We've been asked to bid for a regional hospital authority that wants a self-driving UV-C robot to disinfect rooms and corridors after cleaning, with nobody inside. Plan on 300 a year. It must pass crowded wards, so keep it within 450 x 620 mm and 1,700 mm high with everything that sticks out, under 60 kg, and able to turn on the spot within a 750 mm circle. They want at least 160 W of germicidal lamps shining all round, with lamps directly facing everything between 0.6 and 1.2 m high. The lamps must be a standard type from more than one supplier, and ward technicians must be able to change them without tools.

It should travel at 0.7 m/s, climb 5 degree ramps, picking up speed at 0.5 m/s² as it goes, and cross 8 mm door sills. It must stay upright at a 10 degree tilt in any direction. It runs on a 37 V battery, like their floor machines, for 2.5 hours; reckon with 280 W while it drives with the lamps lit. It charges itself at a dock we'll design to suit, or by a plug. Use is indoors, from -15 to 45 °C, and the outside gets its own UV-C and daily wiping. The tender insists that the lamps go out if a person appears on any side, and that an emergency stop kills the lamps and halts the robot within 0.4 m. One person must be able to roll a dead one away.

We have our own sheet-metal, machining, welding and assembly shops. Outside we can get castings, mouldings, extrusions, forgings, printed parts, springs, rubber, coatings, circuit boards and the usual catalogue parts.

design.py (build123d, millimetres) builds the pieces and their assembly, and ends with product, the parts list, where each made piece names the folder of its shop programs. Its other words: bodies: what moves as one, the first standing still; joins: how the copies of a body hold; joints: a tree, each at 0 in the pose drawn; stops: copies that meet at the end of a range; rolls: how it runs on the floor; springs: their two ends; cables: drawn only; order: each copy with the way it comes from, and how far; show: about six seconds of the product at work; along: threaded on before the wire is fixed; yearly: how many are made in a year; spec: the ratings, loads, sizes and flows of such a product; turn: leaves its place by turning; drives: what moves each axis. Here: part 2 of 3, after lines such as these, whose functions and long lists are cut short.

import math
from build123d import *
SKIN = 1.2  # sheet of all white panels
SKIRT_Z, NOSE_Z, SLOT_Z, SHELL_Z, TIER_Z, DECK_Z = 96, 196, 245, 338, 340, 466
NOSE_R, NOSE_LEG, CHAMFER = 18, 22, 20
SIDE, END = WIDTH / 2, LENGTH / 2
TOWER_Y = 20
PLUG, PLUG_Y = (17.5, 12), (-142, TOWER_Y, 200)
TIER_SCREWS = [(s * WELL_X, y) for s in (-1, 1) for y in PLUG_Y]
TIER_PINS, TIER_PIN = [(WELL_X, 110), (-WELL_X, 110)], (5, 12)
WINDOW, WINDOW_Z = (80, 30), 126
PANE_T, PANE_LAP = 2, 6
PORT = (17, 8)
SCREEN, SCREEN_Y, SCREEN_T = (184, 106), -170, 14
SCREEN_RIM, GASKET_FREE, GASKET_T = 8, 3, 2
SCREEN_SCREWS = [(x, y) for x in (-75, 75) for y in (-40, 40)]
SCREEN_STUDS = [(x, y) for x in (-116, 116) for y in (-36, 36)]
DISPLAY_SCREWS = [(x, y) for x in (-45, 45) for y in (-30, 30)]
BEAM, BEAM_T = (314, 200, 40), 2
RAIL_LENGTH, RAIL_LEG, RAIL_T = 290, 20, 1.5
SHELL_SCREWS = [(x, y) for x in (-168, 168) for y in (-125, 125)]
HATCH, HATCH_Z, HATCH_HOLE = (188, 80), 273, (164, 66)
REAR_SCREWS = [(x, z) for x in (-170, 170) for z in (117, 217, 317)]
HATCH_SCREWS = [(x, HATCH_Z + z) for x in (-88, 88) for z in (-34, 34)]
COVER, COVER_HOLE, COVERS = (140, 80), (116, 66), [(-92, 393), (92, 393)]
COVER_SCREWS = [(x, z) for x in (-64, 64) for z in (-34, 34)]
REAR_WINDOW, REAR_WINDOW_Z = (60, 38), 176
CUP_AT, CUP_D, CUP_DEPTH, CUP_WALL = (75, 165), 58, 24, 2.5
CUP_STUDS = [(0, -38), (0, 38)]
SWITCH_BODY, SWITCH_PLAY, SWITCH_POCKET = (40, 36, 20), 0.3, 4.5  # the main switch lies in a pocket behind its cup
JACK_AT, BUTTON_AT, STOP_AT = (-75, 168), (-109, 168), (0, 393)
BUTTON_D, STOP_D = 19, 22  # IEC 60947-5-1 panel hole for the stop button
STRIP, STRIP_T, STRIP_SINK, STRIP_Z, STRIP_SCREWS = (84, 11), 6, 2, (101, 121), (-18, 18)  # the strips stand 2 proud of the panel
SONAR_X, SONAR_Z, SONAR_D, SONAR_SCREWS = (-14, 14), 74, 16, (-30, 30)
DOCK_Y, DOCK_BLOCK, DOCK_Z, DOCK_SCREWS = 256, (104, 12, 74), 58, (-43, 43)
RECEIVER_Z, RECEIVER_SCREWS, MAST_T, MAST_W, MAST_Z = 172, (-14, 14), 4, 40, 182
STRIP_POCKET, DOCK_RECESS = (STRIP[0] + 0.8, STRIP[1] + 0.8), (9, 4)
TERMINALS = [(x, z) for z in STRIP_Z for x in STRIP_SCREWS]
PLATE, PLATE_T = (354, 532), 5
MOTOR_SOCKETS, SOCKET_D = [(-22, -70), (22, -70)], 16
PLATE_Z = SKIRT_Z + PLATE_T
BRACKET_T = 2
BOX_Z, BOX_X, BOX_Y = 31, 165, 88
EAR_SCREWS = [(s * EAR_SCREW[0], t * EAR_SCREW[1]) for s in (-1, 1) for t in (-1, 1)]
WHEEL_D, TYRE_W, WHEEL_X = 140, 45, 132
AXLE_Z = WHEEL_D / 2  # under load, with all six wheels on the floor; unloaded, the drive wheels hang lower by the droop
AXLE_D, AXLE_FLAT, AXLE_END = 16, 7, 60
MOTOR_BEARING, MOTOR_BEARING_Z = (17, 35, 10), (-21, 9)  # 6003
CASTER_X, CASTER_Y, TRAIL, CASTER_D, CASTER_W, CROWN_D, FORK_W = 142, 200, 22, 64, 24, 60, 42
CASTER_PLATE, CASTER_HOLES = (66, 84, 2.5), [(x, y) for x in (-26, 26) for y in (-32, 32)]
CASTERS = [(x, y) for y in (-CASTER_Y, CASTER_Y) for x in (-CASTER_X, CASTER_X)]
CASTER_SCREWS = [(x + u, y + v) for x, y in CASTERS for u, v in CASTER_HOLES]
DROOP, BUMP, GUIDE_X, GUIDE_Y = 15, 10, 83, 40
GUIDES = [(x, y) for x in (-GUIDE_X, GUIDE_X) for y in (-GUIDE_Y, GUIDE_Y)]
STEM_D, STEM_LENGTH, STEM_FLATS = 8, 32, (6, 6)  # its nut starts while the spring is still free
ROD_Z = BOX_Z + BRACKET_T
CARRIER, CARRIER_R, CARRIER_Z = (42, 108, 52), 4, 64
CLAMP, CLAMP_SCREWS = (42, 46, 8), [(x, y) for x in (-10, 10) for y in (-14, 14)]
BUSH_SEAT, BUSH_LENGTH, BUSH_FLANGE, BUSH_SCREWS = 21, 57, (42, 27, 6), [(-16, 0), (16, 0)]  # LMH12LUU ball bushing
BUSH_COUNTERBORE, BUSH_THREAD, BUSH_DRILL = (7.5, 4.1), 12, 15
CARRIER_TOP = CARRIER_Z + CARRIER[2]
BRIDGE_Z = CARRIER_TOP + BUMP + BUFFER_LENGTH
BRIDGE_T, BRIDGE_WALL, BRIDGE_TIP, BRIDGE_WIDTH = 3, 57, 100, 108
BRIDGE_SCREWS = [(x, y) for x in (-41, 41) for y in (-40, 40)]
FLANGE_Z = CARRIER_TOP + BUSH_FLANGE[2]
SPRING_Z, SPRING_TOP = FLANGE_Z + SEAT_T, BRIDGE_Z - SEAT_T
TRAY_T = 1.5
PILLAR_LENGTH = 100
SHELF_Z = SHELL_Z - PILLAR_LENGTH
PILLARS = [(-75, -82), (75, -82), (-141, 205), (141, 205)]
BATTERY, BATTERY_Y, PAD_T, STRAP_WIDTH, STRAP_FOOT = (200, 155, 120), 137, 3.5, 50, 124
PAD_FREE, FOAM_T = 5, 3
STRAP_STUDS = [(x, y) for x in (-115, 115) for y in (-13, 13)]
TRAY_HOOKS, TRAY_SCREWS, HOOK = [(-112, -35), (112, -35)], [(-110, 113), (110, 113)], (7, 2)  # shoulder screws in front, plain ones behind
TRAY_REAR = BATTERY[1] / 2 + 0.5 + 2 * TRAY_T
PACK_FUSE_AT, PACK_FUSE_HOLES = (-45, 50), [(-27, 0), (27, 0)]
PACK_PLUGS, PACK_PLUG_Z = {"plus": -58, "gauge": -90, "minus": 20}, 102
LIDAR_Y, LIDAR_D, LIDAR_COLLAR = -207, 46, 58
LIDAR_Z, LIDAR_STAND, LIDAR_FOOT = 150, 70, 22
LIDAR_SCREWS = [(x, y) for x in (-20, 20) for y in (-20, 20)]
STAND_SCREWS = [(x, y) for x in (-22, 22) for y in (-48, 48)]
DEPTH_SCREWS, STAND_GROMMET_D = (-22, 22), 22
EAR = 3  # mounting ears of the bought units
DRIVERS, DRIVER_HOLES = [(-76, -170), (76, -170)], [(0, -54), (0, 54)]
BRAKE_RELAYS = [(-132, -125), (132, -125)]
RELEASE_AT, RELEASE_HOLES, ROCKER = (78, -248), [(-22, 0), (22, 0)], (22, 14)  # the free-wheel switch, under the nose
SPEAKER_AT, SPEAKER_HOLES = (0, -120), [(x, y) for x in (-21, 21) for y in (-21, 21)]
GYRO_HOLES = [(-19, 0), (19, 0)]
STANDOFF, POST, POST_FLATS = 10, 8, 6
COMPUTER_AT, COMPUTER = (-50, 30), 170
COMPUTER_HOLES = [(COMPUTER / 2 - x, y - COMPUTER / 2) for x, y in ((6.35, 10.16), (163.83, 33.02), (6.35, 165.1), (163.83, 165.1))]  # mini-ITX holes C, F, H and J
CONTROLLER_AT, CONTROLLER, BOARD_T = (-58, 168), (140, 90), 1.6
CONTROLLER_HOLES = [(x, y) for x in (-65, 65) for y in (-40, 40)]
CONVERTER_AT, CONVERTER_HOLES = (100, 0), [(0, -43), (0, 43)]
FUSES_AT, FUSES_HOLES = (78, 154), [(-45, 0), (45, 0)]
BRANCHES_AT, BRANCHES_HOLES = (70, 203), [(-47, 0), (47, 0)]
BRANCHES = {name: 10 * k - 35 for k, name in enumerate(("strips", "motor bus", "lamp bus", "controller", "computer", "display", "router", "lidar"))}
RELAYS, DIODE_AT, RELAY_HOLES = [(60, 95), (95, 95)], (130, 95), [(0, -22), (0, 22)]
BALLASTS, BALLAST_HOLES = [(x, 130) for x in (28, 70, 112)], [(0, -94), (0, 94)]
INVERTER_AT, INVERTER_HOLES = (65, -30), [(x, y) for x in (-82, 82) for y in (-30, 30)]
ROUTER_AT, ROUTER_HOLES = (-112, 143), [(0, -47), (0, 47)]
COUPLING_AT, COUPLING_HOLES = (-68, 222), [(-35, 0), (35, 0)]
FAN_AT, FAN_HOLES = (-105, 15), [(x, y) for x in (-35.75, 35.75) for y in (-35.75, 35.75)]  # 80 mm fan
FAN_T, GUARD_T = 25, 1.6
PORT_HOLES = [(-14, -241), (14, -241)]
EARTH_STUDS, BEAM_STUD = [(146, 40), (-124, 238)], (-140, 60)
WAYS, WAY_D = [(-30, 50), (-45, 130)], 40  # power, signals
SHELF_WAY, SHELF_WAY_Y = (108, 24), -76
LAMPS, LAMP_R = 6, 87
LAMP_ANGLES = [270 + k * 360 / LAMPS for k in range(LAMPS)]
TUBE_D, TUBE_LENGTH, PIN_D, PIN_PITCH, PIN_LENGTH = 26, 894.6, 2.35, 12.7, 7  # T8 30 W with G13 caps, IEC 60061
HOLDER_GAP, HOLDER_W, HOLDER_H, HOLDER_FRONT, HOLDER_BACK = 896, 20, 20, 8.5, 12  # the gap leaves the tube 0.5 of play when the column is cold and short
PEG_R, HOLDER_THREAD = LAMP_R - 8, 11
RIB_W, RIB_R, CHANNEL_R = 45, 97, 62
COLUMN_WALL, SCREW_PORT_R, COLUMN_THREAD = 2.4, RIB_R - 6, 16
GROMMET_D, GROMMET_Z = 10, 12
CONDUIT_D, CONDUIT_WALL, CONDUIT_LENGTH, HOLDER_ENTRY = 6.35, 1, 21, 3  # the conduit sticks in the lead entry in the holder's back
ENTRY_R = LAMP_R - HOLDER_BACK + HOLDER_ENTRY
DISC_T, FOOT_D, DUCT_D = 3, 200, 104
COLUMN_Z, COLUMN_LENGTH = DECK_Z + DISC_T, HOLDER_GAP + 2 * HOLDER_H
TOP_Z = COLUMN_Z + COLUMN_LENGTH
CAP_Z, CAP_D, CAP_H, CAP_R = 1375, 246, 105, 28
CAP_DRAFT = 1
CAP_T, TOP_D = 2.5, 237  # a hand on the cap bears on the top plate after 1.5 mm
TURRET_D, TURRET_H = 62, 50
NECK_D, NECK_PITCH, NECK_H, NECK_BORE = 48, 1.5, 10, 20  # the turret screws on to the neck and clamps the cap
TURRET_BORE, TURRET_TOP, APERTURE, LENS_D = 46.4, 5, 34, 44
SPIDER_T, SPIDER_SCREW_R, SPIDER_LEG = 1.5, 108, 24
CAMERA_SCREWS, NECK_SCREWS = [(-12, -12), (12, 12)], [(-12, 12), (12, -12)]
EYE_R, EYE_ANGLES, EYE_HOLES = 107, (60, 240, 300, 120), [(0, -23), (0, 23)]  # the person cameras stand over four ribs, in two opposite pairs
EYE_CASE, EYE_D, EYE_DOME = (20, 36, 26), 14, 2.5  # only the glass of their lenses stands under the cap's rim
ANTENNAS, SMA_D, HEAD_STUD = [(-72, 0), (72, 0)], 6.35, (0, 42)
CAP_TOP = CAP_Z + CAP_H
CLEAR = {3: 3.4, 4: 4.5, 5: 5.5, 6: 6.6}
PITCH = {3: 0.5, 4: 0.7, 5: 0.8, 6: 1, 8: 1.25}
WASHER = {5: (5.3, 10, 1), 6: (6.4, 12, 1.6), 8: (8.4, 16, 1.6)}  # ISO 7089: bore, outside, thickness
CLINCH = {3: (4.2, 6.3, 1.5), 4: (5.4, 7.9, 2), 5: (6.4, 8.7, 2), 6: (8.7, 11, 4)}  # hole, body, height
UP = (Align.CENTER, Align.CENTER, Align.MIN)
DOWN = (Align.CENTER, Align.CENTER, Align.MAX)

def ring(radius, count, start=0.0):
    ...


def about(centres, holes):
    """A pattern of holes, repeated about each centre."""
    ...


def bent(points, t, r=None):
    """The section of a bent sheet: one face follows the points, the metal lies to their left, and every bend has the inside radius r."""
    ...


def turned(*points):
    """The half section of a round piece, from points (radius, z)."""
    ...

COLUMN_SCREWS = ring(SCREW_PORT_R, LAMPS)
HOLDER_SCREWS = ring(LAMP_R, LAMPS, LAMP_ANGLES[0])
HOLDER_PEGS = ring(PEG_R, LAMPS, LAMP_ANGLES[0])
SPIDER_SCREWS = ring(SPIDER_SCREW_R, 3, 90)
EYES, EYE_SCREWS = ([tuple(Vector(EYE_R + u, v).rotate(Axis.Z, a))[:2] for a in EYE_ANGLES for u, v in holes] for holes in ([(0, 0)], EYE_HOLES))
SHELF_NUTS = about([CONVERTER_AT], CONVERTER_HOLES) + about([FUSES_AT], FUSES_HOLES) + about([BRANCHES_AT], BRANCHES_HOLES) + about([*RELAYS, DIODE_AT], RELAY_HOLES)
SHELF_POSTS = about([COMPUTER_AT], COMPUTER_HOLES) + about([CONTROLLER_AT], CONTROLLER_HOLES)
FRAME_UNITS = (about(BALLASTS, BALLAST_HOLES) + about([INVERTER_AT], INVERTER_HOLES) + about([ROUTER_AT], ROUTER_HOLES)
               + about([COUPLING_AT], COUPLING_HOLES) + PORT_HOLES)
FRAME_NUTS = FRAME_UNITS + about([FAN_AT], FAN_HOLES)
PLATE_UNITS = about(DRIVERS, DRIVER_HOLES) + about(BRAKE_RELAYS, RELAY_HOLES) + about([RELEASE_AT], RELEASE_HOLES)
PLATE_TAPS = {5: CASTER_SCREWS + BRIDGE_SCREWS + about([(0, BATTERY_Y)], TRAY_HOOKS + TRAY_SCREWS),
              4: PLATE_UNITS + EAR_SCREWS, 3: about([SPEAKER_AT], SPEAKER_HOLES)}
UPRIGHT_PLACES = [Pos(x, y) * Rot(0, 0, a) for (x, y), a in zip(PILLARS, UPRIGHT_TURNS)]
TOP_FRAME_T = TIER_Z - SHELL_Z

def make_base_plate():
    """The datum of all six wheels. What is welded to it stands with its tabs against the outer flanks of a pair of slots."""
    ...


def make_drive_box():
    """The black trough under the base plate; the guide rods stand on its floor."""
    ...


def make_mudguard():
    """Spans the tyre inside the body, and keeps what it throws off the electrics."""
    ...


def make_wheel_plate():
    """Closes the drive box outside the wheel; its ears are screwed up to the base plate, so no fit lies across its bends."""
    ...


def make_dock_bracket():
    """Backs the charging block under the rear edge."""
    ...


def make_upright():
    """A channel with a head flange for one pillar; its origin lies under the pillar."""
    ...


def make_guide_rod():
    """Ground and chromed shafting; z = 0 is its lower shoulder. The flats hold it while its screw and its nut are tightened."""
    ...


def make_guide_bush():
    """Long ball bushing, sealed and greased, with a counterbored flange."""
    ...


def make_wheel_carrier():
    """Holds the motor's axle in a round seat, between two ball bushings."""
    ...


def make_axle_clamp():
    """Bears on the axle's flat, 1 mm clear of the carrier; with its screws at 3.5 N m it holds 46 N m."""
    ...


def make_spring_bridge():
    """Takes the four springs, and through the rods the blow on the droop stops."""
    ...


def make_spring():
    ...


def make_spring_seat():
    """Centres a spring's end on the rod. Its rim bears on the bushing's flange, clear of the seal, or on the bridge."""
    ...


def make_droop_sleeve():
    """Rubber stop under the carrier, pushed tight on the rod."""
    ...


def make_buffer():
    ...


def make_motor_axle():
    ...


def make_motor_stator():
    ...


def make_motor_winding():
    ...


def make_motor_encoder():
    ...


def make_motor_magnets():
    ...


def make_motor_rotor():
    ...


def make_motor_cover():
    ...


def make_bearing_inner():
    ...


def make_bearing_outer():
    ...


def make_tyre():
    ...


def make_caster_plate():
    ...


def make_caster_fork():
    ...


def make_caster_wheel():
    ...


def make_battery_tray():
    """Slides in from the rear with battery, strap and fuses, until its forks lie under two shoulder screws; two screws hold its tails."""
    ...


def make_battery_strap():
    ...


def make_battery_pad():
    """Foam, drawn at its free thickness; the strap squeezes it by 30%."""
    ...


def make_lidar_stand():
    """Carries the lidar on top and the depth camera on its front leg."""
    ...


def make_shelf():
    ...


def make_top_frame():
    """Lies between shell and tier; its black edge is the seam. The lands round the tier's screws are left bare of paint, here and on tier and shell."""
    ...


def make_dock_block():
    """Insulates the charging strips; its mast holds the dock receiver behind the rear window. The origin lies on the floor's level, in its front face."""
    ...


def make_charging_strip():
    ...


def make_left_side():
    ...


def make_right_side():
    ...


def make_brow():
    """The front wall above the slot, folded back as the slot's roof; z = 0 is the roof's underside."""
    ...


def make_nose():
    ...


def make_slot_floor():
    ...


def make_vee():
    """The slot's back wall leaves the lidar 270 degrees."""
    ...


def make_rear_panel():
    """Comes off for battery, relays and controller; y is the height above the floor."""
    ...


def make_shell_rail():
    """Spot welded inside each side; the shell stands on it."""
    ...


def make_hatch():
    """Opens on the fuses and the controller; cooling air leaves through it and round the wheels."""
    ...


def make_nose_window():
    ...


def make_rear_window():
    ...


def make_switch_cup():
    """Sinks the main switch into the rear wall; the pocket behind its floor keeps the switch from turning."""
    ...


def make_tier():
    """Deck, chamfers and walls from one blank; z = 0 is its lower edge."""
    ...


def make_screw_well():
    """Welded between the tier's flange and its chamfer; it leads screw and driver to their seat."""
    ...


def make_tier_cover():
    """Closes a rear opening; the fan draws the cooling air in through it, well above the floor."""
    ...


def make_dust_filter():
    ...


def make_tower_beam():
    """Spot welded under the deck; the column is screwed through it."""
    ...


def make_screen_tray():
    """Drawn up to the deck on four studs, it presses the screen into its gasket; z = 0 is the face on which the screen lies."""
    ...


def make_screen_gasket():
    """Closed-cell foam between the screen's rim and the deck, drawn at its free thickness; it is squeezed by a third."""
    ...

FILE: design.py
# ================================================================ Tower and head

def column_section():
    """Six hollow ribs with a screw port each; the channels between them are the lamps' reflectors."""
    with BuildSketch() as section:
        for wall, mode in ((0, Mode.ADD), (COLUMN_WALL, Mode.SUBTRACT)):
            RegularPolygon(CHANNEL_R - wall, LAMPS, major_radius=False, mode=mode)
            for k in range(LAMPS // 2):
                RectangleRounded(2 * (RIB_R - wall), RIB_W - 2 * wall, 3 - wall, rotation=k * 360 / LAMPS, mode=mode)
        with PolarLocations(SCREW_PORT_R, LAMPS):
            Circle(2.5 + COLUMN_WALL)
            Rectangle(RIB_R - SCREW_PORT_R - 1, 5 + 2 * COLUMN_WALL, align=(Align.MIN, Align.CENTER))
            Circle((5 - PITCH[5]) / 2, mode=Mode.SUBTRACT)
            Rectangle(6, 2.4, align=(Align.MAX, Align.CENTER), mode=Mode.SUBTRACT)
    return section.sketch


def make_column():
    with BuildPart() as part:
        extrude(column_section(), COLUMN_LENGTH)
        with Locations((0, 0, 0), (0, 0, COLUMN_LENGTH)), Locations(COLUMN_SCREWS):
            Hole(2.5, COLUMN_THREAD)
        with Locations([Plane(origin=(x, y, z), z_dir=(x, y, 0)) for x, y in ring(CHANNEL_R, LAMPS, LAMP_ANGLES[0]) for z in (GROMMET_Z, COLUMN_LENGTH - GROMMET_Z)]):
            Hole(GROMMET_D / 2, 2 * COLUMN_WALL)
    return part.part


def tower_disc(d, duct, more=()):
    with BuildPart() as part:
        Cylinder(d / 2, DISC_T, align=UP)
        for places, size in (([(0, 0)], duct), (COLUMN_SCREWS, 6), (HOLDER_SCREWS, CLEAR[4]), (HOLDER_PEGS, 3.4), *more):
            with Locations(places):
                Hole(size / 2)
    return part.part


def make_foot_plate():
    return tower_disc(FOOT_D, DUCT_D)


def make_top_plate():
    return tower_disc(TOP_D, WAY_D, [(SPIDER_SCREWS, CLINCH[4][0]), (EYES, EYE_D + 1), (EYE_SCREWS, CLINCH[3][0]), (ANTENNAS, CLEAR[6]), ([HEAD_STUD], 4)])


def make_spider():
    """Carries cap, turret and camera on three legs; z = 0 lies on the top plate."""
    high, t = CAP_TOP - CAP_T - TOP_Z - DISC_T, SPIDER_T
    leg = bent([(20, high - t), (60, high - t), (SPIDER_SCREW_R - 13, 0), (SPIDER_SCREW_R + 8, 0)], t)
    with BuildPart() as part:
        with Locations((0, 0, high)):
            Cylinder(40, t, align=DOWN)
        for x, y in SPIDER_SCREWS:
            extrude(Plane(origin=(0, 0, 0), x_dir=(x, y, 0), z_dir=(y, -x, 0)) * leg, SPIDER_LEG / 2, both=True)
        for places, d in (([(0, 0)], NECK_BORE), (NECK_SCREWS + CAMERA_SCREWS, CLEAR[3]), (SPIDER_SCREWS, CLEAR[5])):
            with Locations(places):
                Hole(d / 2)
    return part.part


def make_neck():
    """The camera's seat; the turret screws on to its outside, and a USB plug passes its bore."""
    with BuildPart() as part:
        Cylinder(NECK_D / 2, NECK_H, align=UP)
        chamfer(part.edges().filter_by(GeomType.CIRCLE), 1)
        for places, d in (([(0, 0)], NECK_BORE), (CAMERA_SCREWS, CLEAR[3]), (NECK_SCREWS, 3)):
            with Locations(places):
                Hole(d / 2)
    return part.part


def cap_body(wall=0.0):
    """The cap as a solid, or with a wall the room inside it."""
    rim, high, draft = CAP_D / 2 - wall, CAP_H - wall, math.tan(math.radians(CAP_DRAFT))
    with BuildPart() as part:
        Cone(rim, rim - high * draft, high, align=UP)
        fillet(part.edges().sort_by(Axis.Z)[-1], CAP_R - wall)
    return part.part


def make_cap():
    """Plastic, so that the antennas work through it. Nothing is wired to it: with the turret unscrewed it lifts off, and frees the tubes."""
    outside, room = cap_body(), cap_body(CAP_T)
    with BuildPart() as part:
        add(outside)
        add(room, mode=Mode.SUBTRACT)
        Hole(NECK_D / 2 + 0.3)
    return part.part


def make_turret():
    with BuildPart() as part:
        Cylinder(TURRET_D / 2, TURRET_H, align=UP)
        chamfer(part.edges().sort_by(Axis.Z)[-1], 1)
        Hole(TURRET_BORE / 2, TURRET_H - TURRET_TOP)
        Hole(NECK_D / 2, NECK_H)
        with Locations((0, 0, TURRET_H)):
            CounterBoreHole(APERTURE / 2, LENS_D / 2, PANE_T)
    return part.part


def make_turret_window():
    with BuildPart() as part:
        Cylinder(LENS_D / 2 - 0.3, PANE_T, align=UP)
    return part.part


def make_tube():
    with BuildPart() as part:
        Cylinder(TUBE_D / 2, TUBE_LENGTH - 18)
        Cylinder(TUBE_D / 2 - 0.5, TUBE_LENGTH)
        with Locations((0, -PIN_PITCH / 2), (0, PIN_PITCH / 2)):
            Cylinder(PIN_D / 2, TUBE_LENGTH + 2 * PIN_LENGTH)
    return part.part


def make_holder():
    """G13 holder: the pins enter along x and lock by a quarter turn; its lead enters the back."""
    with BuildPart() as part:
        with BuildSketch():
            with Locations((HOLDER_FRONT, 0)):
                RectangleRounded(HOLDER_FRONT + HOLDER_BACK, HOLDER_W, 4, align=(Align.MAX, Align.CENTER))
        extrude(amount=HOLDER_H)
        chamfer(part.edges().group_by(Axis.Z)[-1], 0.5)
        with BuildSketch(Plane.XY.offset(HOLDER_H)):
            Circle((PIN_PITCH + PIN_D) / 2)
            Circle((PIN_PITCH - PIN_D) / 2 - 0.2, mode=Mode.SUBTRACT)
            with Locations((2, 0)):
                Rectangle(HOLDER_W - 2, 3)
        extrude(amount=-PIN_LENGTH - 1, mode=Mode.SUBTRACT)
        Hole(2, HOLDER_THREAD)
        with Locations((PEG_R - LAMP_R, 0)):
            Cylinder(1.5, 2.5, align=DOWN)
        with Locations(Plane.YZ.offset(HOLDER_FRONT)), Locations((0, 6)):
            Hole(2.5, 4)
        with Locations(Plane.YZ.offset(-HOLDER_BACK)), Locations((0, GROMMET_Z)):
            Hole(CONDUIT_D / 2 + 0.1, HOLDER_ENTRY)
    return part.part


def make_conduit():
    """Covers a lamp lead from inside the holder into its grommet, against the light and against fingers."""
    with BuildPart() as part:
        Cylinder(CONDUIT_D / 2, CONDUIT_LENGTH, align=DOWN)
        Hole(CONDUIT_D / 2 - CONDUIT_WALL)
    return part.part


def make_grommet(hole, t):
    with BuildPart() as part:
        r = hole / 2
        revolve(turned((r - 2, 2), (r + 2.5, 2), (r + 2.5, 0), (r, 0), (r, -t), (r + 0.7, -t), (r - 0.5, -t - 2), (r - 2, -t - 2)))
    return part.part


def make_edge_trim(size, t):
    """Rubber channel round a cable slot."""
    with BuildPart() as part:
        for more, z, high in ((5, 0, 2), (0, -t, t), (1.4, -t - 1.5, 1.5)):
            with BuildSketch(Plane.XY.offset(z)):
                SlotOverall(size[0] + more, size[1] + more)
                SlotOverall(size[0] - 4, size[1] - 4, mode=Mode.SUBTRACT)
            extrude(amount=high)
    return part.part


def make_hole_plug():
    with BuildPart() as part:
        for (long, wide), z, high in (((0.6, 0.6), 0, 0.5), ((0, 0), -SKIN, SKIN), ((-1, 0.7), -SKIN - 0.8, 0.8)):
            with BuildSketch(Plane.XY.offset(z)):
                SlotOverall(PLUG[0] + long, PLUG[1] + wide)
            extrude(amount=high)
    return part.part


# ================================================================ Electrics: the controller is made, the other units are bought

def make_controller():
    with BuildPart() as part:
        with BuildSketch():
            Rectangle(*CONTROLLER)
        extrude(amount=BOARD_T)
        with Locations(CONTROLLER_HOLES):
            Hole(1.6)
    return part.part


def unit(foot, case, holes, plugs, fins=0, hole=CLEAR[4], ear=EAR):
    """A boxed unit on a foot with screw ears. plugs: (x, y, length, width) of the keyed plugs, 8 high, on its lid."""
    with BuildPart() as part:
        with BuildSketch():
            RectangleRounded(*foot, 2)
        extrude(amount=ear)
        with BuildSketch():
            RectangleRounded(*case[:2], 2)
        extrude(amount=case[2])
        if fins:
            with Locations([(s * case[0] / 2, 0, ear + 4 + 5 * k) for s in (-1, 1) for k in range(fins)]):
                Box(6, case[1], 2.5, mode=Mode.SUBTRACT)
        for x, y, long, wide in plugs:
            with Locations((x, y, case[2])):
                Box(long, wide, 8, align=UP)
        with Locations(holes):
            Hole(hole / 2)
    return part.part


def make_driver():
    return unit((70, 118), (70, 96, 28), DRIVER_HOLES, [(0, 35, 44, 12), (0, 5, 24, 12), (-15, -30, 12, 8), (15, -30, 12, 8)], fins=4)


def make_converter():
    return unit((74, 98), (74, 72, 30), CONVERTER_HOLES, [(22, -15, 14, 12), (22, 15, 8, 8), (-20, 0, 12, 60)], fins=4)


def make_fuse_block():
    return unit((100, 56), (78, 56, 24), FUSES_HOLES, [(0, -20, 70, 10), (0, 20, 70, 10), *[(x, 0, 5, 19) for x in range(-30, 31, 12)]])


def make_branch_fuses():
    """Each fuse has a way of its own, from the rear row of terminals to the front one."""
    return unit((104, 34), (84, 34, 24), BRANCHES_HOLES, [(0, -12, 80, 8), (0, 12, 80, 8), *[(x, 0, 4, 11) for x in BRANCHES.values()]])


def make_free_wheel_switch():
    """It stands on the base plate, and its rocker is pressed from below."""
    with BuildPart() as part:
        add(unit((56, 14), (34, 30, 26), RELEASE_HOLES, [(0, 0, 30, 24)]))
        with BuildSketch(Plane.XZ):
            half = ROCKER[0] / 2
            Polygon((-half, 0), (-half, -PLATE_T), (0, -PLATE_T), (half, -PLATE_T - 3), (half, 0), align=None)
        extrude(amount=ROCKER[1] / 2, both=True)
    return part.part


def make_relay():
    return unit((14, 56), (30, 30, 28), RELAY_HOLES, [(0, 0, 26, 26)])


def make_brake_relay():
    return unit((14, 56), (30, 34, 28), RELAY_HOLES, [(0, 0, 28, 32)])


def make_charge_diode():
    return unit((14, 56), (30, 34, 20), RELAY_HOLES, [(0, -9, 22, 12), (0, 9, 22, 12)], fins=2)


def make_pack_fuse():
    """The leads enter its upper side."""
    return unit((64, 30), (40, 30, 22), PACK_FUSE_HOLES, [(-8, 0, 6, 19), (8, 0, 6, 19)])


def make_coupling():
    """Its front row takes the base's leads, its rear row the tower's latched plug."""
    return unit((80, 32), (58, 32, 20), COUPLING_HOLES, [(0, -8, 54, 12), (0, 8, 54, 12)])


def make_person_camera():
    """It stands on the top plate; its fisheye lens reaches down to the cap's rim, and sees all that lies below, to 8 m."""
    barrel = HEAD_Z - CAP_Z
    with BuildPart() as part:
        add(unit((14, 56), EYE_CASE, EYE_HOLES, [(0, 0, 8, 24)], hole=CLEAR[3]))
        with BuildSketch(Plane.XZ):
            with BuildLine():
                lens = TangentArc((0, -barrel - EYE_DOME), (EYE_D / 2 - 1, -barrel), tangent=(1, 0))
                Polyline(lens @ 1, (EYE_D / 2, -barrel), (EYE_D / 2, 0), (0, 0), lens @ 0)
            make_face()
        revolve()
    return part.part


def make_ballast():
    return unit((40, 200), (40, 176, 28), BALLAST_HOLES, [(0, 76, 34, 12), (0, -76, 16, 12)])


def make_inverter():
    return unit((176, 90), (150, 90, 50), INVERTER_HOLES, [(-62, 0, 14, 44), (62, 0, 14, 64)], fins=8)


def make_router():
    return unit((56, 106), (56, 80, 24), ROUTER_HOLES, [(15, -28, 14, 14), (-5, -28, 10, 10), (15, 28, 14, 14), (-4, 28, 7, 7), (-18, 28, 7, 7)])


def make_gyro():
    return unit((46, 26), (28, 26, 10), GYRO_HOLES, [(0, 0, 12, 6)], hole=CLEAR[3])


def make_speaker():
    with BuildPart() as part:
        with BuildSketch():
            RectangleRounded(50, 50, 4)
        extrude(amount=EAR)
        with Locations((0, 0, EAR)):
            Cone(22, 13, 8, align=UP)
        Cylinder(13, 18, align=UP)
        Cone(20, 6, 7, align=UP, mode=Mode.SUBTRACT)
        with Locations(SPEAKER_HOLES):
            Hole(CLEAR[3] / 2)
    return part.part


def make_battery():
    with BuildPart() as part:
        Box(*BATTERY, align=UP)
        fillet(part.edges(), 4)
        with Locations([(x, BATTERY[1] / 2, PACK_PLUG_Z) for x in PACK_PLUGS.values()]):
            Box(12, 8, 18)
    return part.part


def make_computer():
    """Mini-ITX board with heat sink, memory, drive and sockets."""
    with BuildPart() as part:
        Box(COMPUTER, COMPUTER, BOARD_T, align=UP)
        with Locations((0, 0, BOARD_T)):
            with Locations((-25, 10)):
                Box(80, 80, 8, align=UP)
                with GridLocations(7, 0, 12, 1):
                    Box(1.5, 80, 32, align=UP)
            for at, size in (((35, 15), (30, 68, 6)), ((-20, 68), (80, 22, 4)), ((0, -72), (110, 18, 16)), ((75, -20), (12, 14, 16)), ((75, 55), (12, 14, 16))):
                with Locations(at):
                    Box(*size, align=UP)
        with Locations(COMPUTER_HOLES):
            Hole(3.96 / 2)
    return part.part


def make_display_board():
    with BuildPart() as part:
        Box(100, 70, BOARD_T, align=DOWN)
        for at, size in (((0, 0), (26, 26, 8)), ((-40, 0), (16, 36, 12)), ((40, 0), (12, 44, 12)), ((0, -28), (10, 8, 12))):
            with Locations(at):
                Box(*size, align=DOWN)
        with Locations(DISPLAY_SCREWS):
            Hole(1.6)
    return part.part


def make_screen():
    """7 inch panel; its cover glass is bonded into a frame with a rim."""
    step = SKIN + GASKET_T
    with BuildPart() as part:
        Box(SCREEN[0] - 14, SCREEN[1] - 6, SCREEN_T, align=UP)
        for more, z, high in ((0, SCREEN_T, step), (2 * SCREEN_RIM, SCREEN_T - step, 4)):
            with BuildSketch(Plane.XY.offset(z)):
                RectangleRounded(SCREEN[0] + more, SCREEN[1] + more, 2)
            extrude(amount=-high)
        with Locations(SCREEN_SCREWS):
            Hole(1.5, 7)
    return part.part


def make_service_port():
    """Micro USB socket; it stands on the top frame."""
    with BuildPart() as part:
        with Locations((0, 0.3 - END, 0)):
            Box(PORT[0], 33, PORT[1], align=(Align.CENTER, Align.MIN, Align.MIN))
        with Locations((0, PORT_HOLES[0][1])):
            Box(38, 10, EAR, align=UP)
        with Locations((0, -END, PORT[1] / 2)):
            Box(7.5, 10, 2.5, mode=Mode.SUBTRACT)
        with Locations(PORT_HOLES):
            Hole(CLEAR[4] / 2)
    return part.part


def make_fan():
    with BuildPart() as part:
        with BuildSketch():
            RectangleRounded(80, 80, 4)
            Circle(38, mode=Mode.SUBTRACT)
        extrude(amount=FAN_T)
        Cylinder(15, 23, align=UP)
        for turn in (45, -45):
            Box(78, 3, 2, rotation=(0, 0, turn), align=UP)
        with Locations((0, 0, 13)), PolarLocations(25, 7):
            Box(22, 20, 1.2, rotation=(40, 0, 0))
        with Locations(FAN_HOLES):
            Hole(CLEAR[4] / 2)
    return part.part


def make_fan_guard():
    with BuildPart() as part:
        with BuildSketch():
            for r in range(38, 5, -6):
                Circle(r)
                Circle(r - GUARD_T, mode=Mode.SUBTRACT)
            for turn in (45, -45):
                Rectangle(100, GUARD_T, rotation=turn)
            with Locations(FAN_HOLES):
                Circle(4)
        extrude(amount=GUARD_T)
        with Locations(FAN_HOLES):
            Hole(CLEAR[4] / 2)
    return part.part


def make_lidar():
    base = NOSE_Z - LIDAR_Z - 4
    with BuildPart() as part:
        with BuildSketch():
            RectangleRounded(60, 60, 6)
        extrude(amount=base)
        Cylinder(LIDAR_COLLAR / 2, NOSE_Z - LIDAR_Z + 1.5, align=UP)
        Cylinder(LIDAR_D / 2, SLOT_Z - LIDAR_Z - 4, align=UP)
        fillet(part.edges().sort_by(Axis.Z)[-1], 3)
        with Locations(LIDAR_SCREWS):
            Hole(1.5, 6)
    return part.part


def make_depth_camera():
    """It looks along z."""
    with BuildPart() as part:
        with BuildSketch():
            SlotOverall(90, 25)
        extrude(amount=20)
        with Locations([(x, 0, 20) for x in (-28, 0, 28)]):
            Hole(4.5, 1)
        with Locations([(x, 0) for x in DEPTH_SCREWS]):
            Hole(1.5, 6)
    return part.part


def make_top_camera():
    with BuildPart() as part:
        with BuildSketch():
            RectangleRounded(32, 32, 6)
        extrude(amount=18)
        Cylinder(9, 36, align=UP)
        with Locations(CAMERA_SCREWS):
            Hole(1.5, 6)
    return part.part


def make_sonar():
    """Its two transducers look along z."""
    with BuildPart() as part:
        Box(70, 22, 4, align=DOWN)
        Box(46, 20, 8, align=DOWN)
        with Locations([(x, 0) for x in SONAR_X]):
            Cylinder(SONAR_D / 2, BRACKET_T + DOCK_BLOCK[1], align=UP)
        with Locations([(x, 0) for x in SONAR_SCREWS]):
            Hole(CLEAR[3] / 2)
    return part.part


def make_dock_receiver():
    with BuildPart() as part:
        Box(38, 18, 6, align=UP)
        with Locations([(x, 0) for x in RECEIVER_SCREWS]):
            Hole(1.5)
    return part.part


def make_antenna():
    """It stands on the top plate, which is its ground plane."""
    with BuildPart() as part:
        Cylinder(5, 52, align=UP)
        fillet(part.edges().sort_by(Axis.Z)[-1], 3)
        Cylinder(SMA_D / 2, 10, align=DOWN)
    return part.part


def make_motor_socket():
    """With the motor's angled plug in it; its flange bears under the base plate, at z = 0."""
    with BuildPart() as part:
        Cylinder(SOCKET_D / 2, 14, align=UP)
        Cylinder(10, 3, align=DOWN)
        Cylinder(9, 32, align=DOWN)
        with Locations(Plane.XZ), Locations((0, AXLE_Z + 2 - SKIRT_Z)):
            Cylinder(6, 18, align=DOWN)
    return part.part


# Panel parts: the panel's outer face is z = 0
def make_stop_button():
    with BuildPart() as part:
        revolve(turned((0, -40), (10, -40), (10, -14), (STOP_D / 2, -14), (STOP_D / 2, 0), (14.5, 0), (14.5, 4), (9, 4), (9, 9), (19, 9), (19, 14), (14, 18), (0, 19)))
    return part.part


def make_power_button():
    with BuildPart() as part:
        revolve(turned((0, -28), (8, -28), (8, -12), (BUTTON_D / 2, -12), (BUTTON_D / 2, 0), (11, 0), (10, 1.8), (8, 1.8), (8, 1.2), (0, 1.2)))
    return part.part


def make_main_switch():
    """It bears on the back of the panel, at z = 0."""
    with BuildPart() as part:
        Box(*SWITCH_BODY, align=DOWN)
        Cylinder(STOP_D / 2, 10, align=UP)
        Box(6, 19, 23, align=UP)
    return part.part


def make_jack():
    with BuildPart() as part:
        revolve(turned((0, -13), (3.25, -13), (3.25, -8), (4, -8), (4, 0), (5, 0), (5, 2), (2.8, 2), (2.8, -7), (1, -7), (1, 0), (0, 0)))
    return part.part


# ================================================================ Standard parts

def make_button_screw(d, length):
    """ISO 7380."""
    head, high, key = {3: (5.7, 1.65, 2), 4: (7.6, 2.2, 2.5), 5: (9.5, 2.75, 3), 6: (10.5, 3.3, 4)}[d]
    with BuildPart() as part:
        revolve(turned((0, -length), (d / 2, -length), (d / 2, 0), (head / 2, 0), (head / 2, 0.15 * high), (0.43 * head, 0.55 * high), (0.65 * key, high), (0, high)))
        with BuildSketch(Plane.XY.offset(high)):
            RegularPolygon(key / 2, 6, major_radius=False)
        extrude(amount=-0.6 * high, mode=Mode.SUBTRACT)
    return part.part


def make_cap_screw(d, length):
    """ISO 4762."""
    head, key = {4: (7, 3), 5: (8.5, 4), 6: (10, 5)}[d]
    with BuildPart() as part:
        Cylinder(head / 2, d, align=UP)
        Cylinder(d / 2, length, align=DOWN)
        with BuildSketch(Plane.XY.offset(d)):
            RegularPolygon(key / 2, 6, major_radius=False)
        extrude(amount=-0.55 * d, mode=Mode.SUBTRACT)
    return part.part


def make_nut(d, flats, high):
    with BuildPart() as part:
        with BuildSketch():
            RegularPolygon(flats / 2, 6, major_radius=False)
        extrude(amount=high)
        Hole(d / 2)
    return part.part


def make_clinch_nut(d):
    shank, body, high = CLINCH[d]
    with BuildPart() as part:
        Cylinder(body / 2, high, align=UP)
        Cylinder(shank / 2, 0.9, align=DOWN)
        Hole(d / 2)
    return part.part


def make_standoff():
    with BuildPart() as part:
        Cylinder(CLINCH[3][0] / 2, STANDOFF, align=UP)
        Hole(1.5)
    return part.part


def make_lock_nut(d, flats, high, insert):
    """ISO 7040."""
    with BuildPart() as part:
        add(make_nut(d, flats, high))
        Cylinder(0.45 * flats, high + insert, align=UP)
        Hole(d / 2)
    return part.part


def make_flange_nut():
    """DIN 6923, M4."""
    with BuildPart() as part:
        add(make_nut(4, 7, 4.6))
        Cylinder(5, 1.2, align=UP)
        Hole(2)
    return part.part


def make_washer(d):
    return make_spacer(*WASHER[d])


def make_shoulder_screw():
    with BuildPart() as part:
        revolve(turned((0, -PLATE_T), (2.5, -PLATE_T), (2.5, 0), (HOOK[0] / 2, 0), (HOOK[0] / 2, HOOK[1]), (6, HOOK[1]), (6.5, HOOK[1] + 0.5), (6.5, HOOK[1] + 3), (0, HOOK[1] + 3)))
        with BuildSketch(Plane.XY.offset(HOOK[1] + 3)):
            RegularPolygon(1.5, 6, major_radius=False)
        extrude(amount=-2.5, mode=Mode.SUBTRACT)
    return part.part


def make_locating_pin():
    with BuildPart() as part:
        Cylinder(TIER_PIN[0] / 2, TIER_PIN[1], align=UP)
        chamfer(part.edges().sort_by(Axis.Z)[-1], 1.5)
    return part.part


def make_stud(d, length):
    with BuildPart() as part:
        Cylinder(d / 2, length, align=UP)
    return part.part


def make_weld_stud():
    """ISO 13918 type PT, M4 x 10."""
    with BuildPart() as part:
        Cylinder(2.75, 1, align=UP)
        Cylinder(2, 10, align=UP)
    return part.part


def make_spacer(bore, d, length):
    """Takes a screw's preload off the plastic."""
    with BuildPart() as part:
        Cylinder(d / 2, length, align=UP)
        Hole(bore / 2)
    return part.part


def make_pillar(d, flats, length, male, female):
    with BuildPart() as part:
        with BuildSketch():
            RegularPolygon(flats / 2, 6, major_radius=False)
        extrude(amount=length)
        Cylinder(d / 2, male, align=DOWN)
        with Locations((0, 0, length)):
            Hole(d / 2, female)
    return part.part


# ================================================================ Places

FLIP = Rot(180, 0, 0)
FORWARD, BACKWARD = Rot(90, 0, 0), Rot(0, 0, 180) * Rot(90, 0, 0)  # z to -y, z to +y; y up in both
SIDES = [Rot(0, 0, 180), Rot(0, 0, 0)]
HUBS = [side * Pos(WHEEL_X, 0, AXLE_Z) * Rot(0, 90, 0) for side in SIDES]
CARRIERS = [side * Pos(GUIDE_X, 0, 0) for side in SIDES]
SWIVELS = [Pos(x, y, SKIRT_Z) * Rot(0, 0, 180 * (y > 0)) for x, y in CASTERS]
TOWER = Pos(0, TOWER_Y, 0)
LAMP_PLACES = [TOWER * Rot(0, 0, a) for a in LAMP_ANGLES]
BOARD_Z = SHELF_Z + POST
SCREEN_Z = DECK_Z - SCREEN_T
HEAD_Z, NECK_Z = TOP_Z + DISC_T, CAP_TOP - CAP_T
CAMERA_Z = NECK_Z + NECK_H
BEAM_Z = DECK_Z - SKIN - BEAM_T
BATTERY_Z = PLATE_Z + TRAY_T
PACK_FUSE, PACK_FUSE_Y = (PACK_FUSE_AT[0], PLATE_Z + PACK_FUSE_AT[1]), BATTERY_Y + TRAY_REAR
EYE_PLACES = [TOWER * Rot(0, 0, a) * Pos(EYE_R, 0, HEAD_Z) for a in EYE_ANGLES]
REAR_IN = END - SKIN
CUP_BACK = REAR_IN - CUP_DEPTH - CUP_WALL


def level(points, z, turn=Rot()):
    """Places at points (x, y) on the height z."""
    return [Pos(x, y, z) * turn for x, y in points]


def on_tower(points, z, turn=Rot()):
    return [TOWER * place for place in level(points, z, turn)]


def wall(points, y, turn):
    """Places at points (x, z) in the upright plane at y."""
    return [Pos(x, y, z) * turn for x, z in points]


def copies(piece, places):
    return [place * piece for place in places]


if __name__ == "__main__":
    m3x6, m3x8, m3x10, m3x14, m3x16 = (make_button_screw(3, n) for n in (6, 8, 10, 14, 16))
    m4x8, m4x10, m4x12, m4x16 = (make_button_screw(4, n) for n in (8, 10, 12, 16))
    m5x8, m5x10, m5x16, m6x12 = (make_button_screw(d, n) for d, n in ((5, 8), (5, 10), (5, 16), (6, 12)))
    nut4 = make_nut(4, 7, 3.2)
    clinch3, clinch4, clinch5, clinch6 = (make_clinch_nut(d) for d in (3, 4, 5, 6))
    holder_places = [p * Pos(LAMP_R, 0, z) * turn for z, turn in ((COLUMN_Z, Rot()), (TOP_Z, FLIP)) for p in LAMP_PLACES]
    lead_places = [p * Pos(0, 0, z) * Rot(0, 90, 0) for z in (COLUMN_Z + GROMMET_Z, TOP_Z - GROMMET_Z) for p in LAMP_PLACES]

    strap_studs, fuse_studs, screen_studs = about([(0, BATTERY_Y)], STRAP_STUDS), about([PACK_FUSE], PACK_FUSE_HOLES), about([(0, SCREEN_Y)], SCREEN_STUDS)
    assembly = Compound(children=[
        Pos(0, 0, SKIRT_Z) * make_base_plate(),  # Base plate-1
        Pos(0, 0, BOX_Z) * make_drive_box(),  # Drive box-1
        Pos(0, DOCK_Y, SKIRT_Z) * make_dock_bracket(),  # Dock bracket-1
        *copies(make_upright(), [Pos(0, 0, PLATE_Z) * p for p in UPRIGHT_PLACES]),  # Upright
        *copies(make_mudguard(), level([(-WHEEL_X, 0), (WHEEL_X, 0)], PLATE_Z)),  # Mudguard
        *copies(clinch6, level(PILLARS, SHELF_Z - TRAY_T - BRACKET_T, FLIP)),  # Upright nut
        *copies(clinch4, wall([(x, SONAR_Z) for x in DOCK_SCREWS], DOCK_Y - BRACKET_T, FORWARD)),  # Dock nut
        *copies(clinch3, wall([(x, SONAR_Z) for x in SONAR_SCREWS], DOCK_Y, BACKWARD)),  # Ultrasonic nut
        *copies(make_wheel_plate(), [side * Pos(BOX_X, 0, BOX_Z) for side in SIDES]),  # Wheel plate
        *copies(m4x8, level(EAR_SCREWS, SKIRT_Z - BRACKET_T, FLIP)),  # Wheel plate screw, thread lock
        *copies(make_motor_socket(), level(MOTOR_SOCKETS, SKIRT_Z)),  # Motor socket
        *copies(make_nut(SOCKET_D, 19, 3), level(MOTOR_SOCKETS, PLATE_Z)),  # Motor socket nut
        *copies(make_caster_plate(), SWIVELS),  # Caster plate
        *copies(make_caster_fork(), SWIVELS),  # Caster fork
        *copies(make_caster_wheel(), [p * Pos(0, TRAIL, CASTER_D / 2 - SKIRT_Z) * Rot(0, 90, 0) for p in SWIVELS]),  # Caster wheel
        *copies(make_washer(5), level(CASTER_SCREWS, SKIRT_Z - CASTER_PLATE[2], FLIP)),  # Caster washer
        *copies(m5x8, level(CASTER_SCREWS, SKIRT_Z - CASTER_PLATE[2] - WASHER[5][2], FLIP)),  # Caster screw, thread lock
        *copies(make_guide_rod(), level(GUIDES, ROD_Z)),  # Guide rod
        *copies(make_washer(6), level(GUIDES, BOX_Z, FLIP)),  # Rod washer
        *copies(m6x12, level(GUIDES, BOX_Z - WASHER[6][2], FLIP)),  # Rod screw, thread lock
        *copies(make_washer(STEM_D), level(GUIDES, BRIDGE_Z + BRIDGE_T)),  # Stem washer
        *copies(make_lock_nut(STEM_D, 13, 6.8, 2.4), level(GUIDES, BRIDGE_Z + BRIDGE_T + WASHER[STEM_D][2])),  # Stem nut
        *copies(make_droop_sleeve(), level(GUIDES, ROD_Z)),  # Droop sleeve
        *copies(make_wheel_carrier(), [p * Pos(0, 0, CARRIER_Z) for p in CARRIERS]),  # Wheel carrier
        *copies(make_guide_bush(), level(GUIDES, CARRIER_TOP)),  # Guide bush
        *copies(make_cap_screw(4, 10), level(about(GUIDES, BUSH_SCREWS), FLANGE_Z - BUSH_COUNTERBORE[1])),  # Bush screw, thread lock
        *copies(make_axle_clamp(), [p * Pos(0, 0, AXLE_Z - AXLE_FLAT - CLAMP[2]) for p in CARRIERS]),  # Axle clamp
        *copies(make_cap_screw(6, 20), [p * q for p in CARRIERS for q in level(CLAMP_SCREWS, AXLE_Z - AXLE_FLAT - CLAMP[2], FLIP)]),  # Clamp screw, thread lock
        *copies(make_motor_axle(), HUBS),  # Motor axle
        *copies(make_motor_stator(), HUBS),  # Motor stator
        *copies(make_motor_winding(), HUBS),  # Motor winding
        *copies(make_motor_encoder(), [p * Pos(0, 0, -4) for p in HUBS]),  # Motor encoder
        *copies(make_motor_magnets(), HUBS),  # Motor magnets
        *copies(make_motor_rotor(), HUBS),  # Motor rotor
        *copies(make_motor_cover(), HUBS),  # Motor cover
        *copies(make_bearing_inner(), [p * Pos(0, 0, z) for p in HUBS for z in MOTOR_BEARING_Z]),  # Bearing inner ring
        *copies(make_bearing_outer(), [p * Pos(0, 0, z) for p in HUBS for z in MOTOR_BEARING_Z]),  # Bearing outer ring
        *copies(make_tyre(), HUBS),  # Tyre
        *copies(make_spring_seat(), level(GUIDES, FLANGE_Z) + level(GUIDES, BRIDGE_Z, FLIP)),  # Spring seat
        *copies(make_spring(), level(GUIDES, SPRING_Z)),  # Spring
        Pos(0, 0, PLATE_Z) * make_spring_bridge(),  # Spring bridge-1
        *copies(m5x8, level(BRIDGE_SCREWS, PLATE_Z + BRIDGE_T)),  # Bridge screw, thread lock
        *copies(make_buffer(), [p * Pos(0, 0, BRIDGE_Z) for p in CARRIERS]),  # Bump buffer
        *copies(m6x12, [p * Pos(0, 0, BRIDGE_Z + BRIDGE_T) for p in CARRIERS]),  # Buffer screw, thread lock
        Pos(0, 0, PLATE_Z + BRIDGE_T) * make_gyro(),  # Gyro-1
        *copies(m3x8, level(GYRO_HOLES, PLATE_Z + BRIDGE_T + EAR)),  # Gyro screw
        *copies(make_driver(), level(DRIVERS, PLATE_Z)),  # Motor driver
        *copies(make_brake_relay(), level(BRAKE_RELAYS, PLATE_Z)),  # Brake relay
        Pos(*RELEASE_AT, PLATE_Z) * make_free_wheel_switch(),  # Free-wheel switch-1
        *copies(m4x8, level(PLATE_UNITS, PLATE_Z + EAR)),  # Driver screw, thread lock
        Pos(*SPEAKER_AT, PLATE_Z) * make_speaker(),  # Speaker-1
        *copies(m3x8, level(PLATE_TAPS[3], PLATE_Z + EAR)),  # Speaker screw
        Pos(0, LIDAR_Y, PLATE_Z) * make_lidar_stand(),  # Lidar stand-1
        *copies(clinch4, level(about([(0, LIDAR_Y)], STAND_SCREWS), PLATE_Z + BRACKET_T)),  # Stand nut
        *copies(m4x10, level(about([(0, LIDAR_Y)], STAND_SCREWS), SKIRT_Z, FLIP)),  # Stand screw
        Pos(0, LIDAR_Y + LIDAR_STAND / 2, WINDOW_Z) * BACKWARD * make_grommet(STAND_GROMMET_D, BRACKET_T),  # Stand grommet-1
        Pos(0, LIDAR_Y, LIDAR_Z) * make_lidar(),  # Lidar-1
        *copies(m3x6, level(about([(0, LIDAR_Y)], LIDAR_SCREWS), LIDAR_Z - BRACKET_T, FLIP)),  # Lidar screw
        Pos(0, LIDAR_Y - LIDAR_STAND / 2, WINDOW_Z) * FORWARD * make_depth_camera(),  # Depth camera-1
        *copies(m3x6, wall([(x, WINDOW_Z) for x in DEPTH_SCREWS], LIDAR_Y - LIDAR_STAND / 2 + BRACKET_T, BACKWARD)),  # Depth camera screw
        Pos(0, DOCK_Y, 0) * make_dock_block(),  # Dock block-1
        *copies(make_spacer(CLEAR[4], 6, DOCK_BLOCK[1] - DOCK_RECESS[1]), wall([(x, SONAR_Z) for x in DOCK_SCREWS], DOCK_Y, BACKWARD)),  # Dock spacer
        *copies(m4x16, wall([(x, SONAR_Z) for x in DOCK_SCREWS], DOCK_Y + DOCK_BLOCK[1] - DOCK_RECESS[1], BACKWARD)),  # Dock screw
        *copies(make_charging_strip(), wall([(0, z) for z in STRIP_Z], DOCK_Y + DOCK_BLOCK[1] - STRIP_SINK, BACKWARD)),  # Charging strip
        *copies(make_spacer(3.2, 4.5, DOCK_BLOCK[1] - STRIP_SINK), wall(TERMINALS, DOCK_Y, BACKWARD)),  # Terminal spacer
        *copies(m3x14, wall(TERMINALS, DOCK_Y, FORWARD)),  # Strip terminal screw
        Pos(0, DOCK_Y + MAST_T, RECEIVER_Z) * BACKWARD * make_dock_receiver(),  # Dock receiver-1
        *copies(m3x10, wall([(x, RECEIVER_Z) for x in RECEIVER_SCREWS], DOCK_Y, FORWARD)),  # Receiver screw
        Pos(0, DOCK_Y - BRACKET_T, SONAR_Z) * BACKWARD * make_sonar(),  # Ultrasonic sensor-1
        *copies(m3x8, wall([(x, SONAR_Z) for x in SONAR_SCREWS], DOCK_Y - BRACKET_T - 4, FORWARD)),  # Ultrasonic screw
        Pos(0, BATTERY_Y, PLATE_Z) * make_battery_tray(),  # Battery tray-1
        Pos(0, BATTERY_Y, BATTERY_Z) * make_battery(),  # Battery-1
        Pos(0, BATTERY_Y, BATTERY_Z + BATTERY[2] + PAD_T - PAD_FREE) * make_battery_pad(),  # Battery pad-1
        Pos(0, BATTERY_Y, BATTERY_Z) * make_battery_strap(),  # Battery strap-1
        *copies(make_stud(5, 12), level(strap_studs, PLATE_Z)),  # Strap stud
        *copies(make_lock_nut(5, 8, 4.7, 1.5), level(strap_studs, BATTERY_Z + TRAY_T)),  # Strap nut
        *copies(make_stud(4, 10), wall(fuse_studs, PACK_FUSE_Y - TRAY_T, BACKWARD)),  # Fuse stud
        *copies(make_pack_fuse(), wall([PACK_FUSE], PACK_FUSE_Y, BACKWARD)),  # Battery fuse holder
        *copies(nut4, wall(fuse_studs, PACK_FUSE_Y + EAR, BACKWARD)),  # Fuse nut
        *copies(make_shoulder_screw(), level(about([(0, BATTERY_Y)], TRAY_HOOKS), PLATE_Z)),  # Shoulder screw, thread lock
        *copies(m5x8, level(about([(0, BATTERY_Y)], TRAY_SCREWS), BATTERY_Z)),  # Tray screw, thread lock
        Pos(0, 0, SHELF_Z - TRAY_T) * make_shelf(),  # Shelf-1
        *copies(clinch4, level(SHELF_NUTS, SHELF_Z - TRAY_T, FLIP)),  # Shelf nut
        *copies(clinch3, level(SHELF_POSTS, SHELF_Z - TRAY_T, FLIP)),  # Standoff nut
        *copies(make_pillar(3, POST_FLATS, POST, 6, 6), level(SHELF_POSTS, SHELF_Z)),  # Shelf standoff
        Pos(0, SHELF_WAY_Y, SHELF_Z) * make_edge_trim(SHELF_WAY, TRAY_T),  # Shelf edge trim-1
        *copies(make_pillar(6, 13, PILLAR_LENGTH, 10, 14), level(PILLARS, SHELF_Z)),  # Pillar
        Pos(*COMPUTER_AT, BOARD_Z) * make_computer(),  # Computer-1
        Pos(*CONTROLLER_AT, BOARD_Z) * make_controller(),  # Controller board-1
        *copies(m3x6, level(SHELF_POSTS, BOARD_Z + BOARD_T)),  # Board screw
        Pos(*CONVERTER_AT, SHELF_Z) * make_converter(),  # Converter-1
        Pos(*FUSES_AT, SHELF_Z) * make_fuse_block(),  # Fuse block-1
        Pos(*BRANCHES_AT, SHELF_Z) * make_branch_fuses(),  # Branch fuse block-1
        *copies(make_relay(), level(RELAYS, SHELF_Z)),  # Relay
        Pos(*DIODE_AT, SHELF_Z) * make_charge_diode(),  # Charge diode-1
        *copies(m4x8, level(SHELF_NUTS, SHELF_Z + EAR)),  # Shelf screw
        Pos(0, 0, SKIRT_Z) * make_left_side(),  # Left side-1
        Pos(0, 0, SKIRT_Z) * make_right_side(),  # Right side-1
        *copies(clinch5, level(TIER_SCREWS, SHELL_Z - SKIN, FLIP)),  # Side nut
        *copies(clinch4, wall(REAR_SCREWS, REAR_IN - SKIN, FORWARD)),  # Rear nut
        *copies(m4x8, wall(REAR_SCREWS, END, BACKWARD)),  # Rear screw
        Pos(0, 0, SLOT_Z) * make_brow(),  # Brow-1
        Pos(0, 0, SKIRT_Z) * make_nose(),  # Nose-1
        Pos(0, 0, NOSE_Z - SKIN) * make_slot_floor(),  # Slot floor-1
        Pos(0, 0, NOSE_Z) * make_vee(),  # Slot vee-1
        Pos(0, END, 0) * FORWARD * make_rear_panel(),  # Rear panel-1
        *copies(make_shell_rail(), [side * Pos(0, 0, PLATE_Z) for side in SIDES]),  # Shell rail
        *copies(clinch5, level(SHELL_SCREWS, PLATE_Z + RAIL_T)),  # Rail nut
        *copies(m5x10, level(SHELL_SCREWS, SKIRT_Z, FLIP)),  # Shell screw
        Pos(0, SKIN - END, WINDOW_Z) * BACKWARD * make_nose_window(),  # Nose window-1
        Pos(0, REAR_IN, REAR_WINDOW_Z) * FORWARD * make_rear_window(),  # Rear window-1
        *copies(clinch3, wall(HATCH_SCREWS, REAR_IN, FORWARD)),  # Hatch nut
        Pos(0, END, HATCH_Z) * BACKWARD * make_hatch(),  # Hatch-1
        *copies(m3x6, wall(HATCH_SCREWS, END + SKIN, BACKWARD)),  # Hatch screw
        *copies(make_stud(3, 10), wall(about([CUP_AT], CUP_STUDS), END, FORWARD)),  # Cup stud
        *copies(make_switch_cup(), wall([CUP_AT], REAR_IN, FORWARD)),  # Switch cup
        *copies(make_nut(3, 5.5, 2.4), wall(about([CUP_AT], CUP_STUDS), REAR_IN - CUP_WALL - 0.5, FORWARD)),  # Cup nut
        *copies(make_main_switch(), wall([CUP_AT], CUP_BACK, BACKWARD)),  # Main switch
        *copies(make_nut(STOP_D, 25, 4), wall([CUP_AT], CUP_BACK + CUP_WALL, BACKWARD) + wall([STOP_AT], REAR_IN, FORWARD) + wall([STOP_AT], -REAR_IN, BACKWARD)),  # Panel nut
        *copies(make_power_button(), wall([BUTTON_AT], END, BACKWARD)),  # Power button
        *copies(make_nut(BUTTON_D, 22, 3), wall([BUTTON_AT], REAR_IN, FORWARD)),  # Button nut
        *copies(make_jack(), wall([JACK_AT], END, BACKWARD)),  # Charging socket
        *copies(make_nut(8, 13, 4), wall([JACK_AT], REAR_IN, FORWARD)),  # Socket nut
        Pos(0, 0, SHELL_Z) * make_top_frame(),  # Top frame-1
        *copies(clinch4, level(FRAME_NUTS, SHELL_Z, FLIP)),  # Frame nut
        *copies(make_grommet(WAY_D, TOP_FRAME_T), level(WAYS, TIER_Z)),  # Frame grommet
        *copies(make_locating_pin(), level(TIER_PINS, SHELL_Z)),  # Locating pin
        *copies(make_stud(4, 12), level(EARTH_STUDS, SHELL_Z) + on_tower([BEAM_STUD], DECK_Z - SKIN, FLIP) + on_tower([HEAD_STUD], TOP_Z)),  # Earth stud
        *copies(nut4, level(EARTH_STUDS, TIER_Z) + on_tower([BEAM_STUD], BEAM_Z, FLIP) + on_tower([HEAD_STUD], HEAD_Z)),  # Earth nut
        *copies(m6x12, level(PILLARS, TIER_Z)),  # Pillar screw, thread lock
        *copies(make_ballast(), level(BALLASTS, TIER_Z)),  # Ballast
        Pos(*INVERTER_AT, TIER_Z) * make_inverter(),  # Inverter-1
        Pos(*ROUTER_AT, TIER_Z) * make_router(),  # Router-1
        Pos(*COUPLING_AT, TIER_Z) * make_coupling(),  # Tower connector-1
        Pos(0, 0, TIER_Z) * make_service_port(),  # Service port-1
        *copies(m4x8, level(FRAME_UNITS, TIER_Z + EAR)),  # Frame screw
        Pos(*FAN_AT, TIER_Z) * make_fan(),  # Fan-1
        Pos(*FAN_AT, TIER_Z + FAN_T) * make_fan_guard(),  # Fan guard-1
        *copies(make_button_screw(4, 35), level(about([FAN_AT], FAN_HOLES), TIER_Z + FAN_T + GUARD_T)),  # Fan screw
        Pos(0, 0, TIER_Z) * make_tier(),  # Upper tier-1
        Pos(0, TOWER_Y, DECK_Z - SKIN) * make_tower_beam(),  # Tower beam-1
        *copies(make_screw_well(), [Pos(x, y, TIER_Z + SKIN) * SIDES[x > 0] for x, y in TIER_SCREWS]),  # Screw well
        *copies(make_weld_stud(), level(screen_studs, DECK_Z - SKIN, FLIP)),  # Deck stud
        *copies(make_flange_nut(), level(screen_studs, DECK_Z - 2 * SKIN, FLIP)),  # Deck nut
        Pos(0, SCREEN_Y, DECK_Z - SKIN - GASKET_FREE) * make_screen_gasket(),  # Screen gasket-1
        Pos(0, SCREEN_Y, SCREEN_Z) * make_screen_tray(),  # Screen tray-1
        *copies(make_standoff(), level(about([(0, SCREEN_Y)], DISPLAY_SCREWS), SCREEN_Z, FLIP)),  # Tray standoff
        Pos(0, SCREEN_Y, SCREEN_Z) * make_screen(),  # Touchscreen-1
        *copies(m3x6, level(about([(0, SCREEN_Y)], SCREEN_SCREWS), SCREEN_Z - SKIN, FLIP)),  # Screen screw
        Pos(0, SCREEN_Y, SCREEN_Z - STANDOFF) * make_display_board(),  # Display board-1
        *copies(m3x6, level(about([(0, SCREEN_Y)], DISPLAY_SCREWS), SCREEN_Z - STANDOFF - BOARD_T, FLIP)),  # Display screw
        *copies(make_stop_button(), wall([STOP_AT], END, BACKWARD) + wall([STOP_AT], -END, FORWARD)),  # Emergency stop button
        *copies(clinch3, wall(about(COVERS, COVER_SCREWS), REAR_IN, FORWARD)),  # Cover nut
        *copies(make_tier_cover(), wall(COVERS, END, BACKWARD)),  # Tier cover
        *copies(make_dust_filter(), wall(COVERS, END, FORWARD)),  # Dust filter
        *copies(m3x6, wall(about(COVERS, COVER_SCREWS), END + SKIN, BACKWARD)),  # Cover screw
        *copies(make_washer(5), level(TIER_SCREWS, TIER_Z + SKIN)),  # Tier washer
        *copies(make_cap_screw(5, 10), level(TIER_SCREWS, TIER_Z + SKIN + WASHER[5][2])),  # Tier screw, thread lock
        *copies(make_hole_plug(), [Pos(s * (SIDE - CHAMFER / 2), y, DECK_Z - CHAMFER / 2) * Rot(0, s * 45, 0) for s in (-1, 1) for y in PLUG_Y]),  # Hole plug
        Pos(0, TOWER_Y, DECK_Z) * make_foot_plate(),  # Foot plate-1
        Pos(0, TOWER_Y, COLUMN_Z) * make_grommet(DUCT_D, COLUMN_Z - BEAM_Z),  # Duct edge trim-1
        Pos(0, TOWER_Y, COLUMN_Z) * make_column(),  # Column-1
        *copies(make_grommet(GROMMET_D, COLUMN_WALL), [p * Pos(0, 0, CHANNEL_R) for p in lead_places]),  # Grommet
        *copies(make_conduit(), [p * Pos(0, 0, ENTRY_R) for p in lead_places]),  # Lead conduit
        Pos(0, TOWER_Y, TOP_Z) * make_top_plate(),  # Top plate-1
        *copies(m5x16, on_tower(COLUMN_SCREWS, BEAM_Z, FLIP) + on_tower(COLUMN_SCREWS, HEAD_Z)),  # Column screw, thread lock
        *copies(make_holder(), holder_places),  # Lamp holder
        *copies(m4x16, on_tower(HOLDER_SCREWS, BEAM_Z, FLIP)),  # Lower holder screw
        *copies(m4x12, on_tower(HOLDER_SCREWS, HEAD_Z)),  # Upper holder screw
        *copies(make_tube(), [p * Pos(LAMP_R, 0, COLUMN_Z + COLUMN_LENGTH / 2) for p in LAMP_PLACES]),  # UV lamp
        Pos(0, TOWER_Y, HEAD_Z) * make_grommet(WAY_D, DISC_T),  # Head grommet-1
        *copies(make_person_camera(), EYE_PLACES),  # Person camera
        *copies(clinch3, on_tower(EYE_SCREWS, TOP_Z, FLIP)),  # Person camera nut
        *copies(m3x8, on_tower(EYE_SCREWS, HEAD_Z + EAR)),  # Person camera screw
        *copies(make_antenna(), on_tower(ANTENNAS, HEAD_Z)),  # Antenna
        *copies(make_nut(SMA_D, 8, 2), on_tower(ANTENNAS, TOP_Z, FLIP)),  # Antenna nut
        Pos(0, TOWER_Y, HEAD_Z) * make_spider(),  # Cap spider-1
        *copies(clinch4, on_tower(SPIDER_SCREWS, TOP_Z, FLIP)),  # Spider nut
        *copies(m4x8, on_tower(SPIDER_SCREWS, HEAD_Z + SPIDER_T)),  # Spider screw
        Pos(0, TOWER_Y, NECK_Z) * make_neck(),  # Turret neck-1
        *copies(m3x8, on_tower(NECK_SCREWS, NECK_Z - SPIDER_T, FLIP)),  # Neck screw
        Pos(0, TOWER_Y, CAMERA_Z) * make_top_camera(),  # Top camera-1
        *copies(m3x16, on_tower(CAMERA_SCREWS, NECK_Z - SPIDER_T, FLIP)),  # Top camera screw
        Pos(0, TOWER_Y, CAP_Z) * make_cap(),  # Cap-1
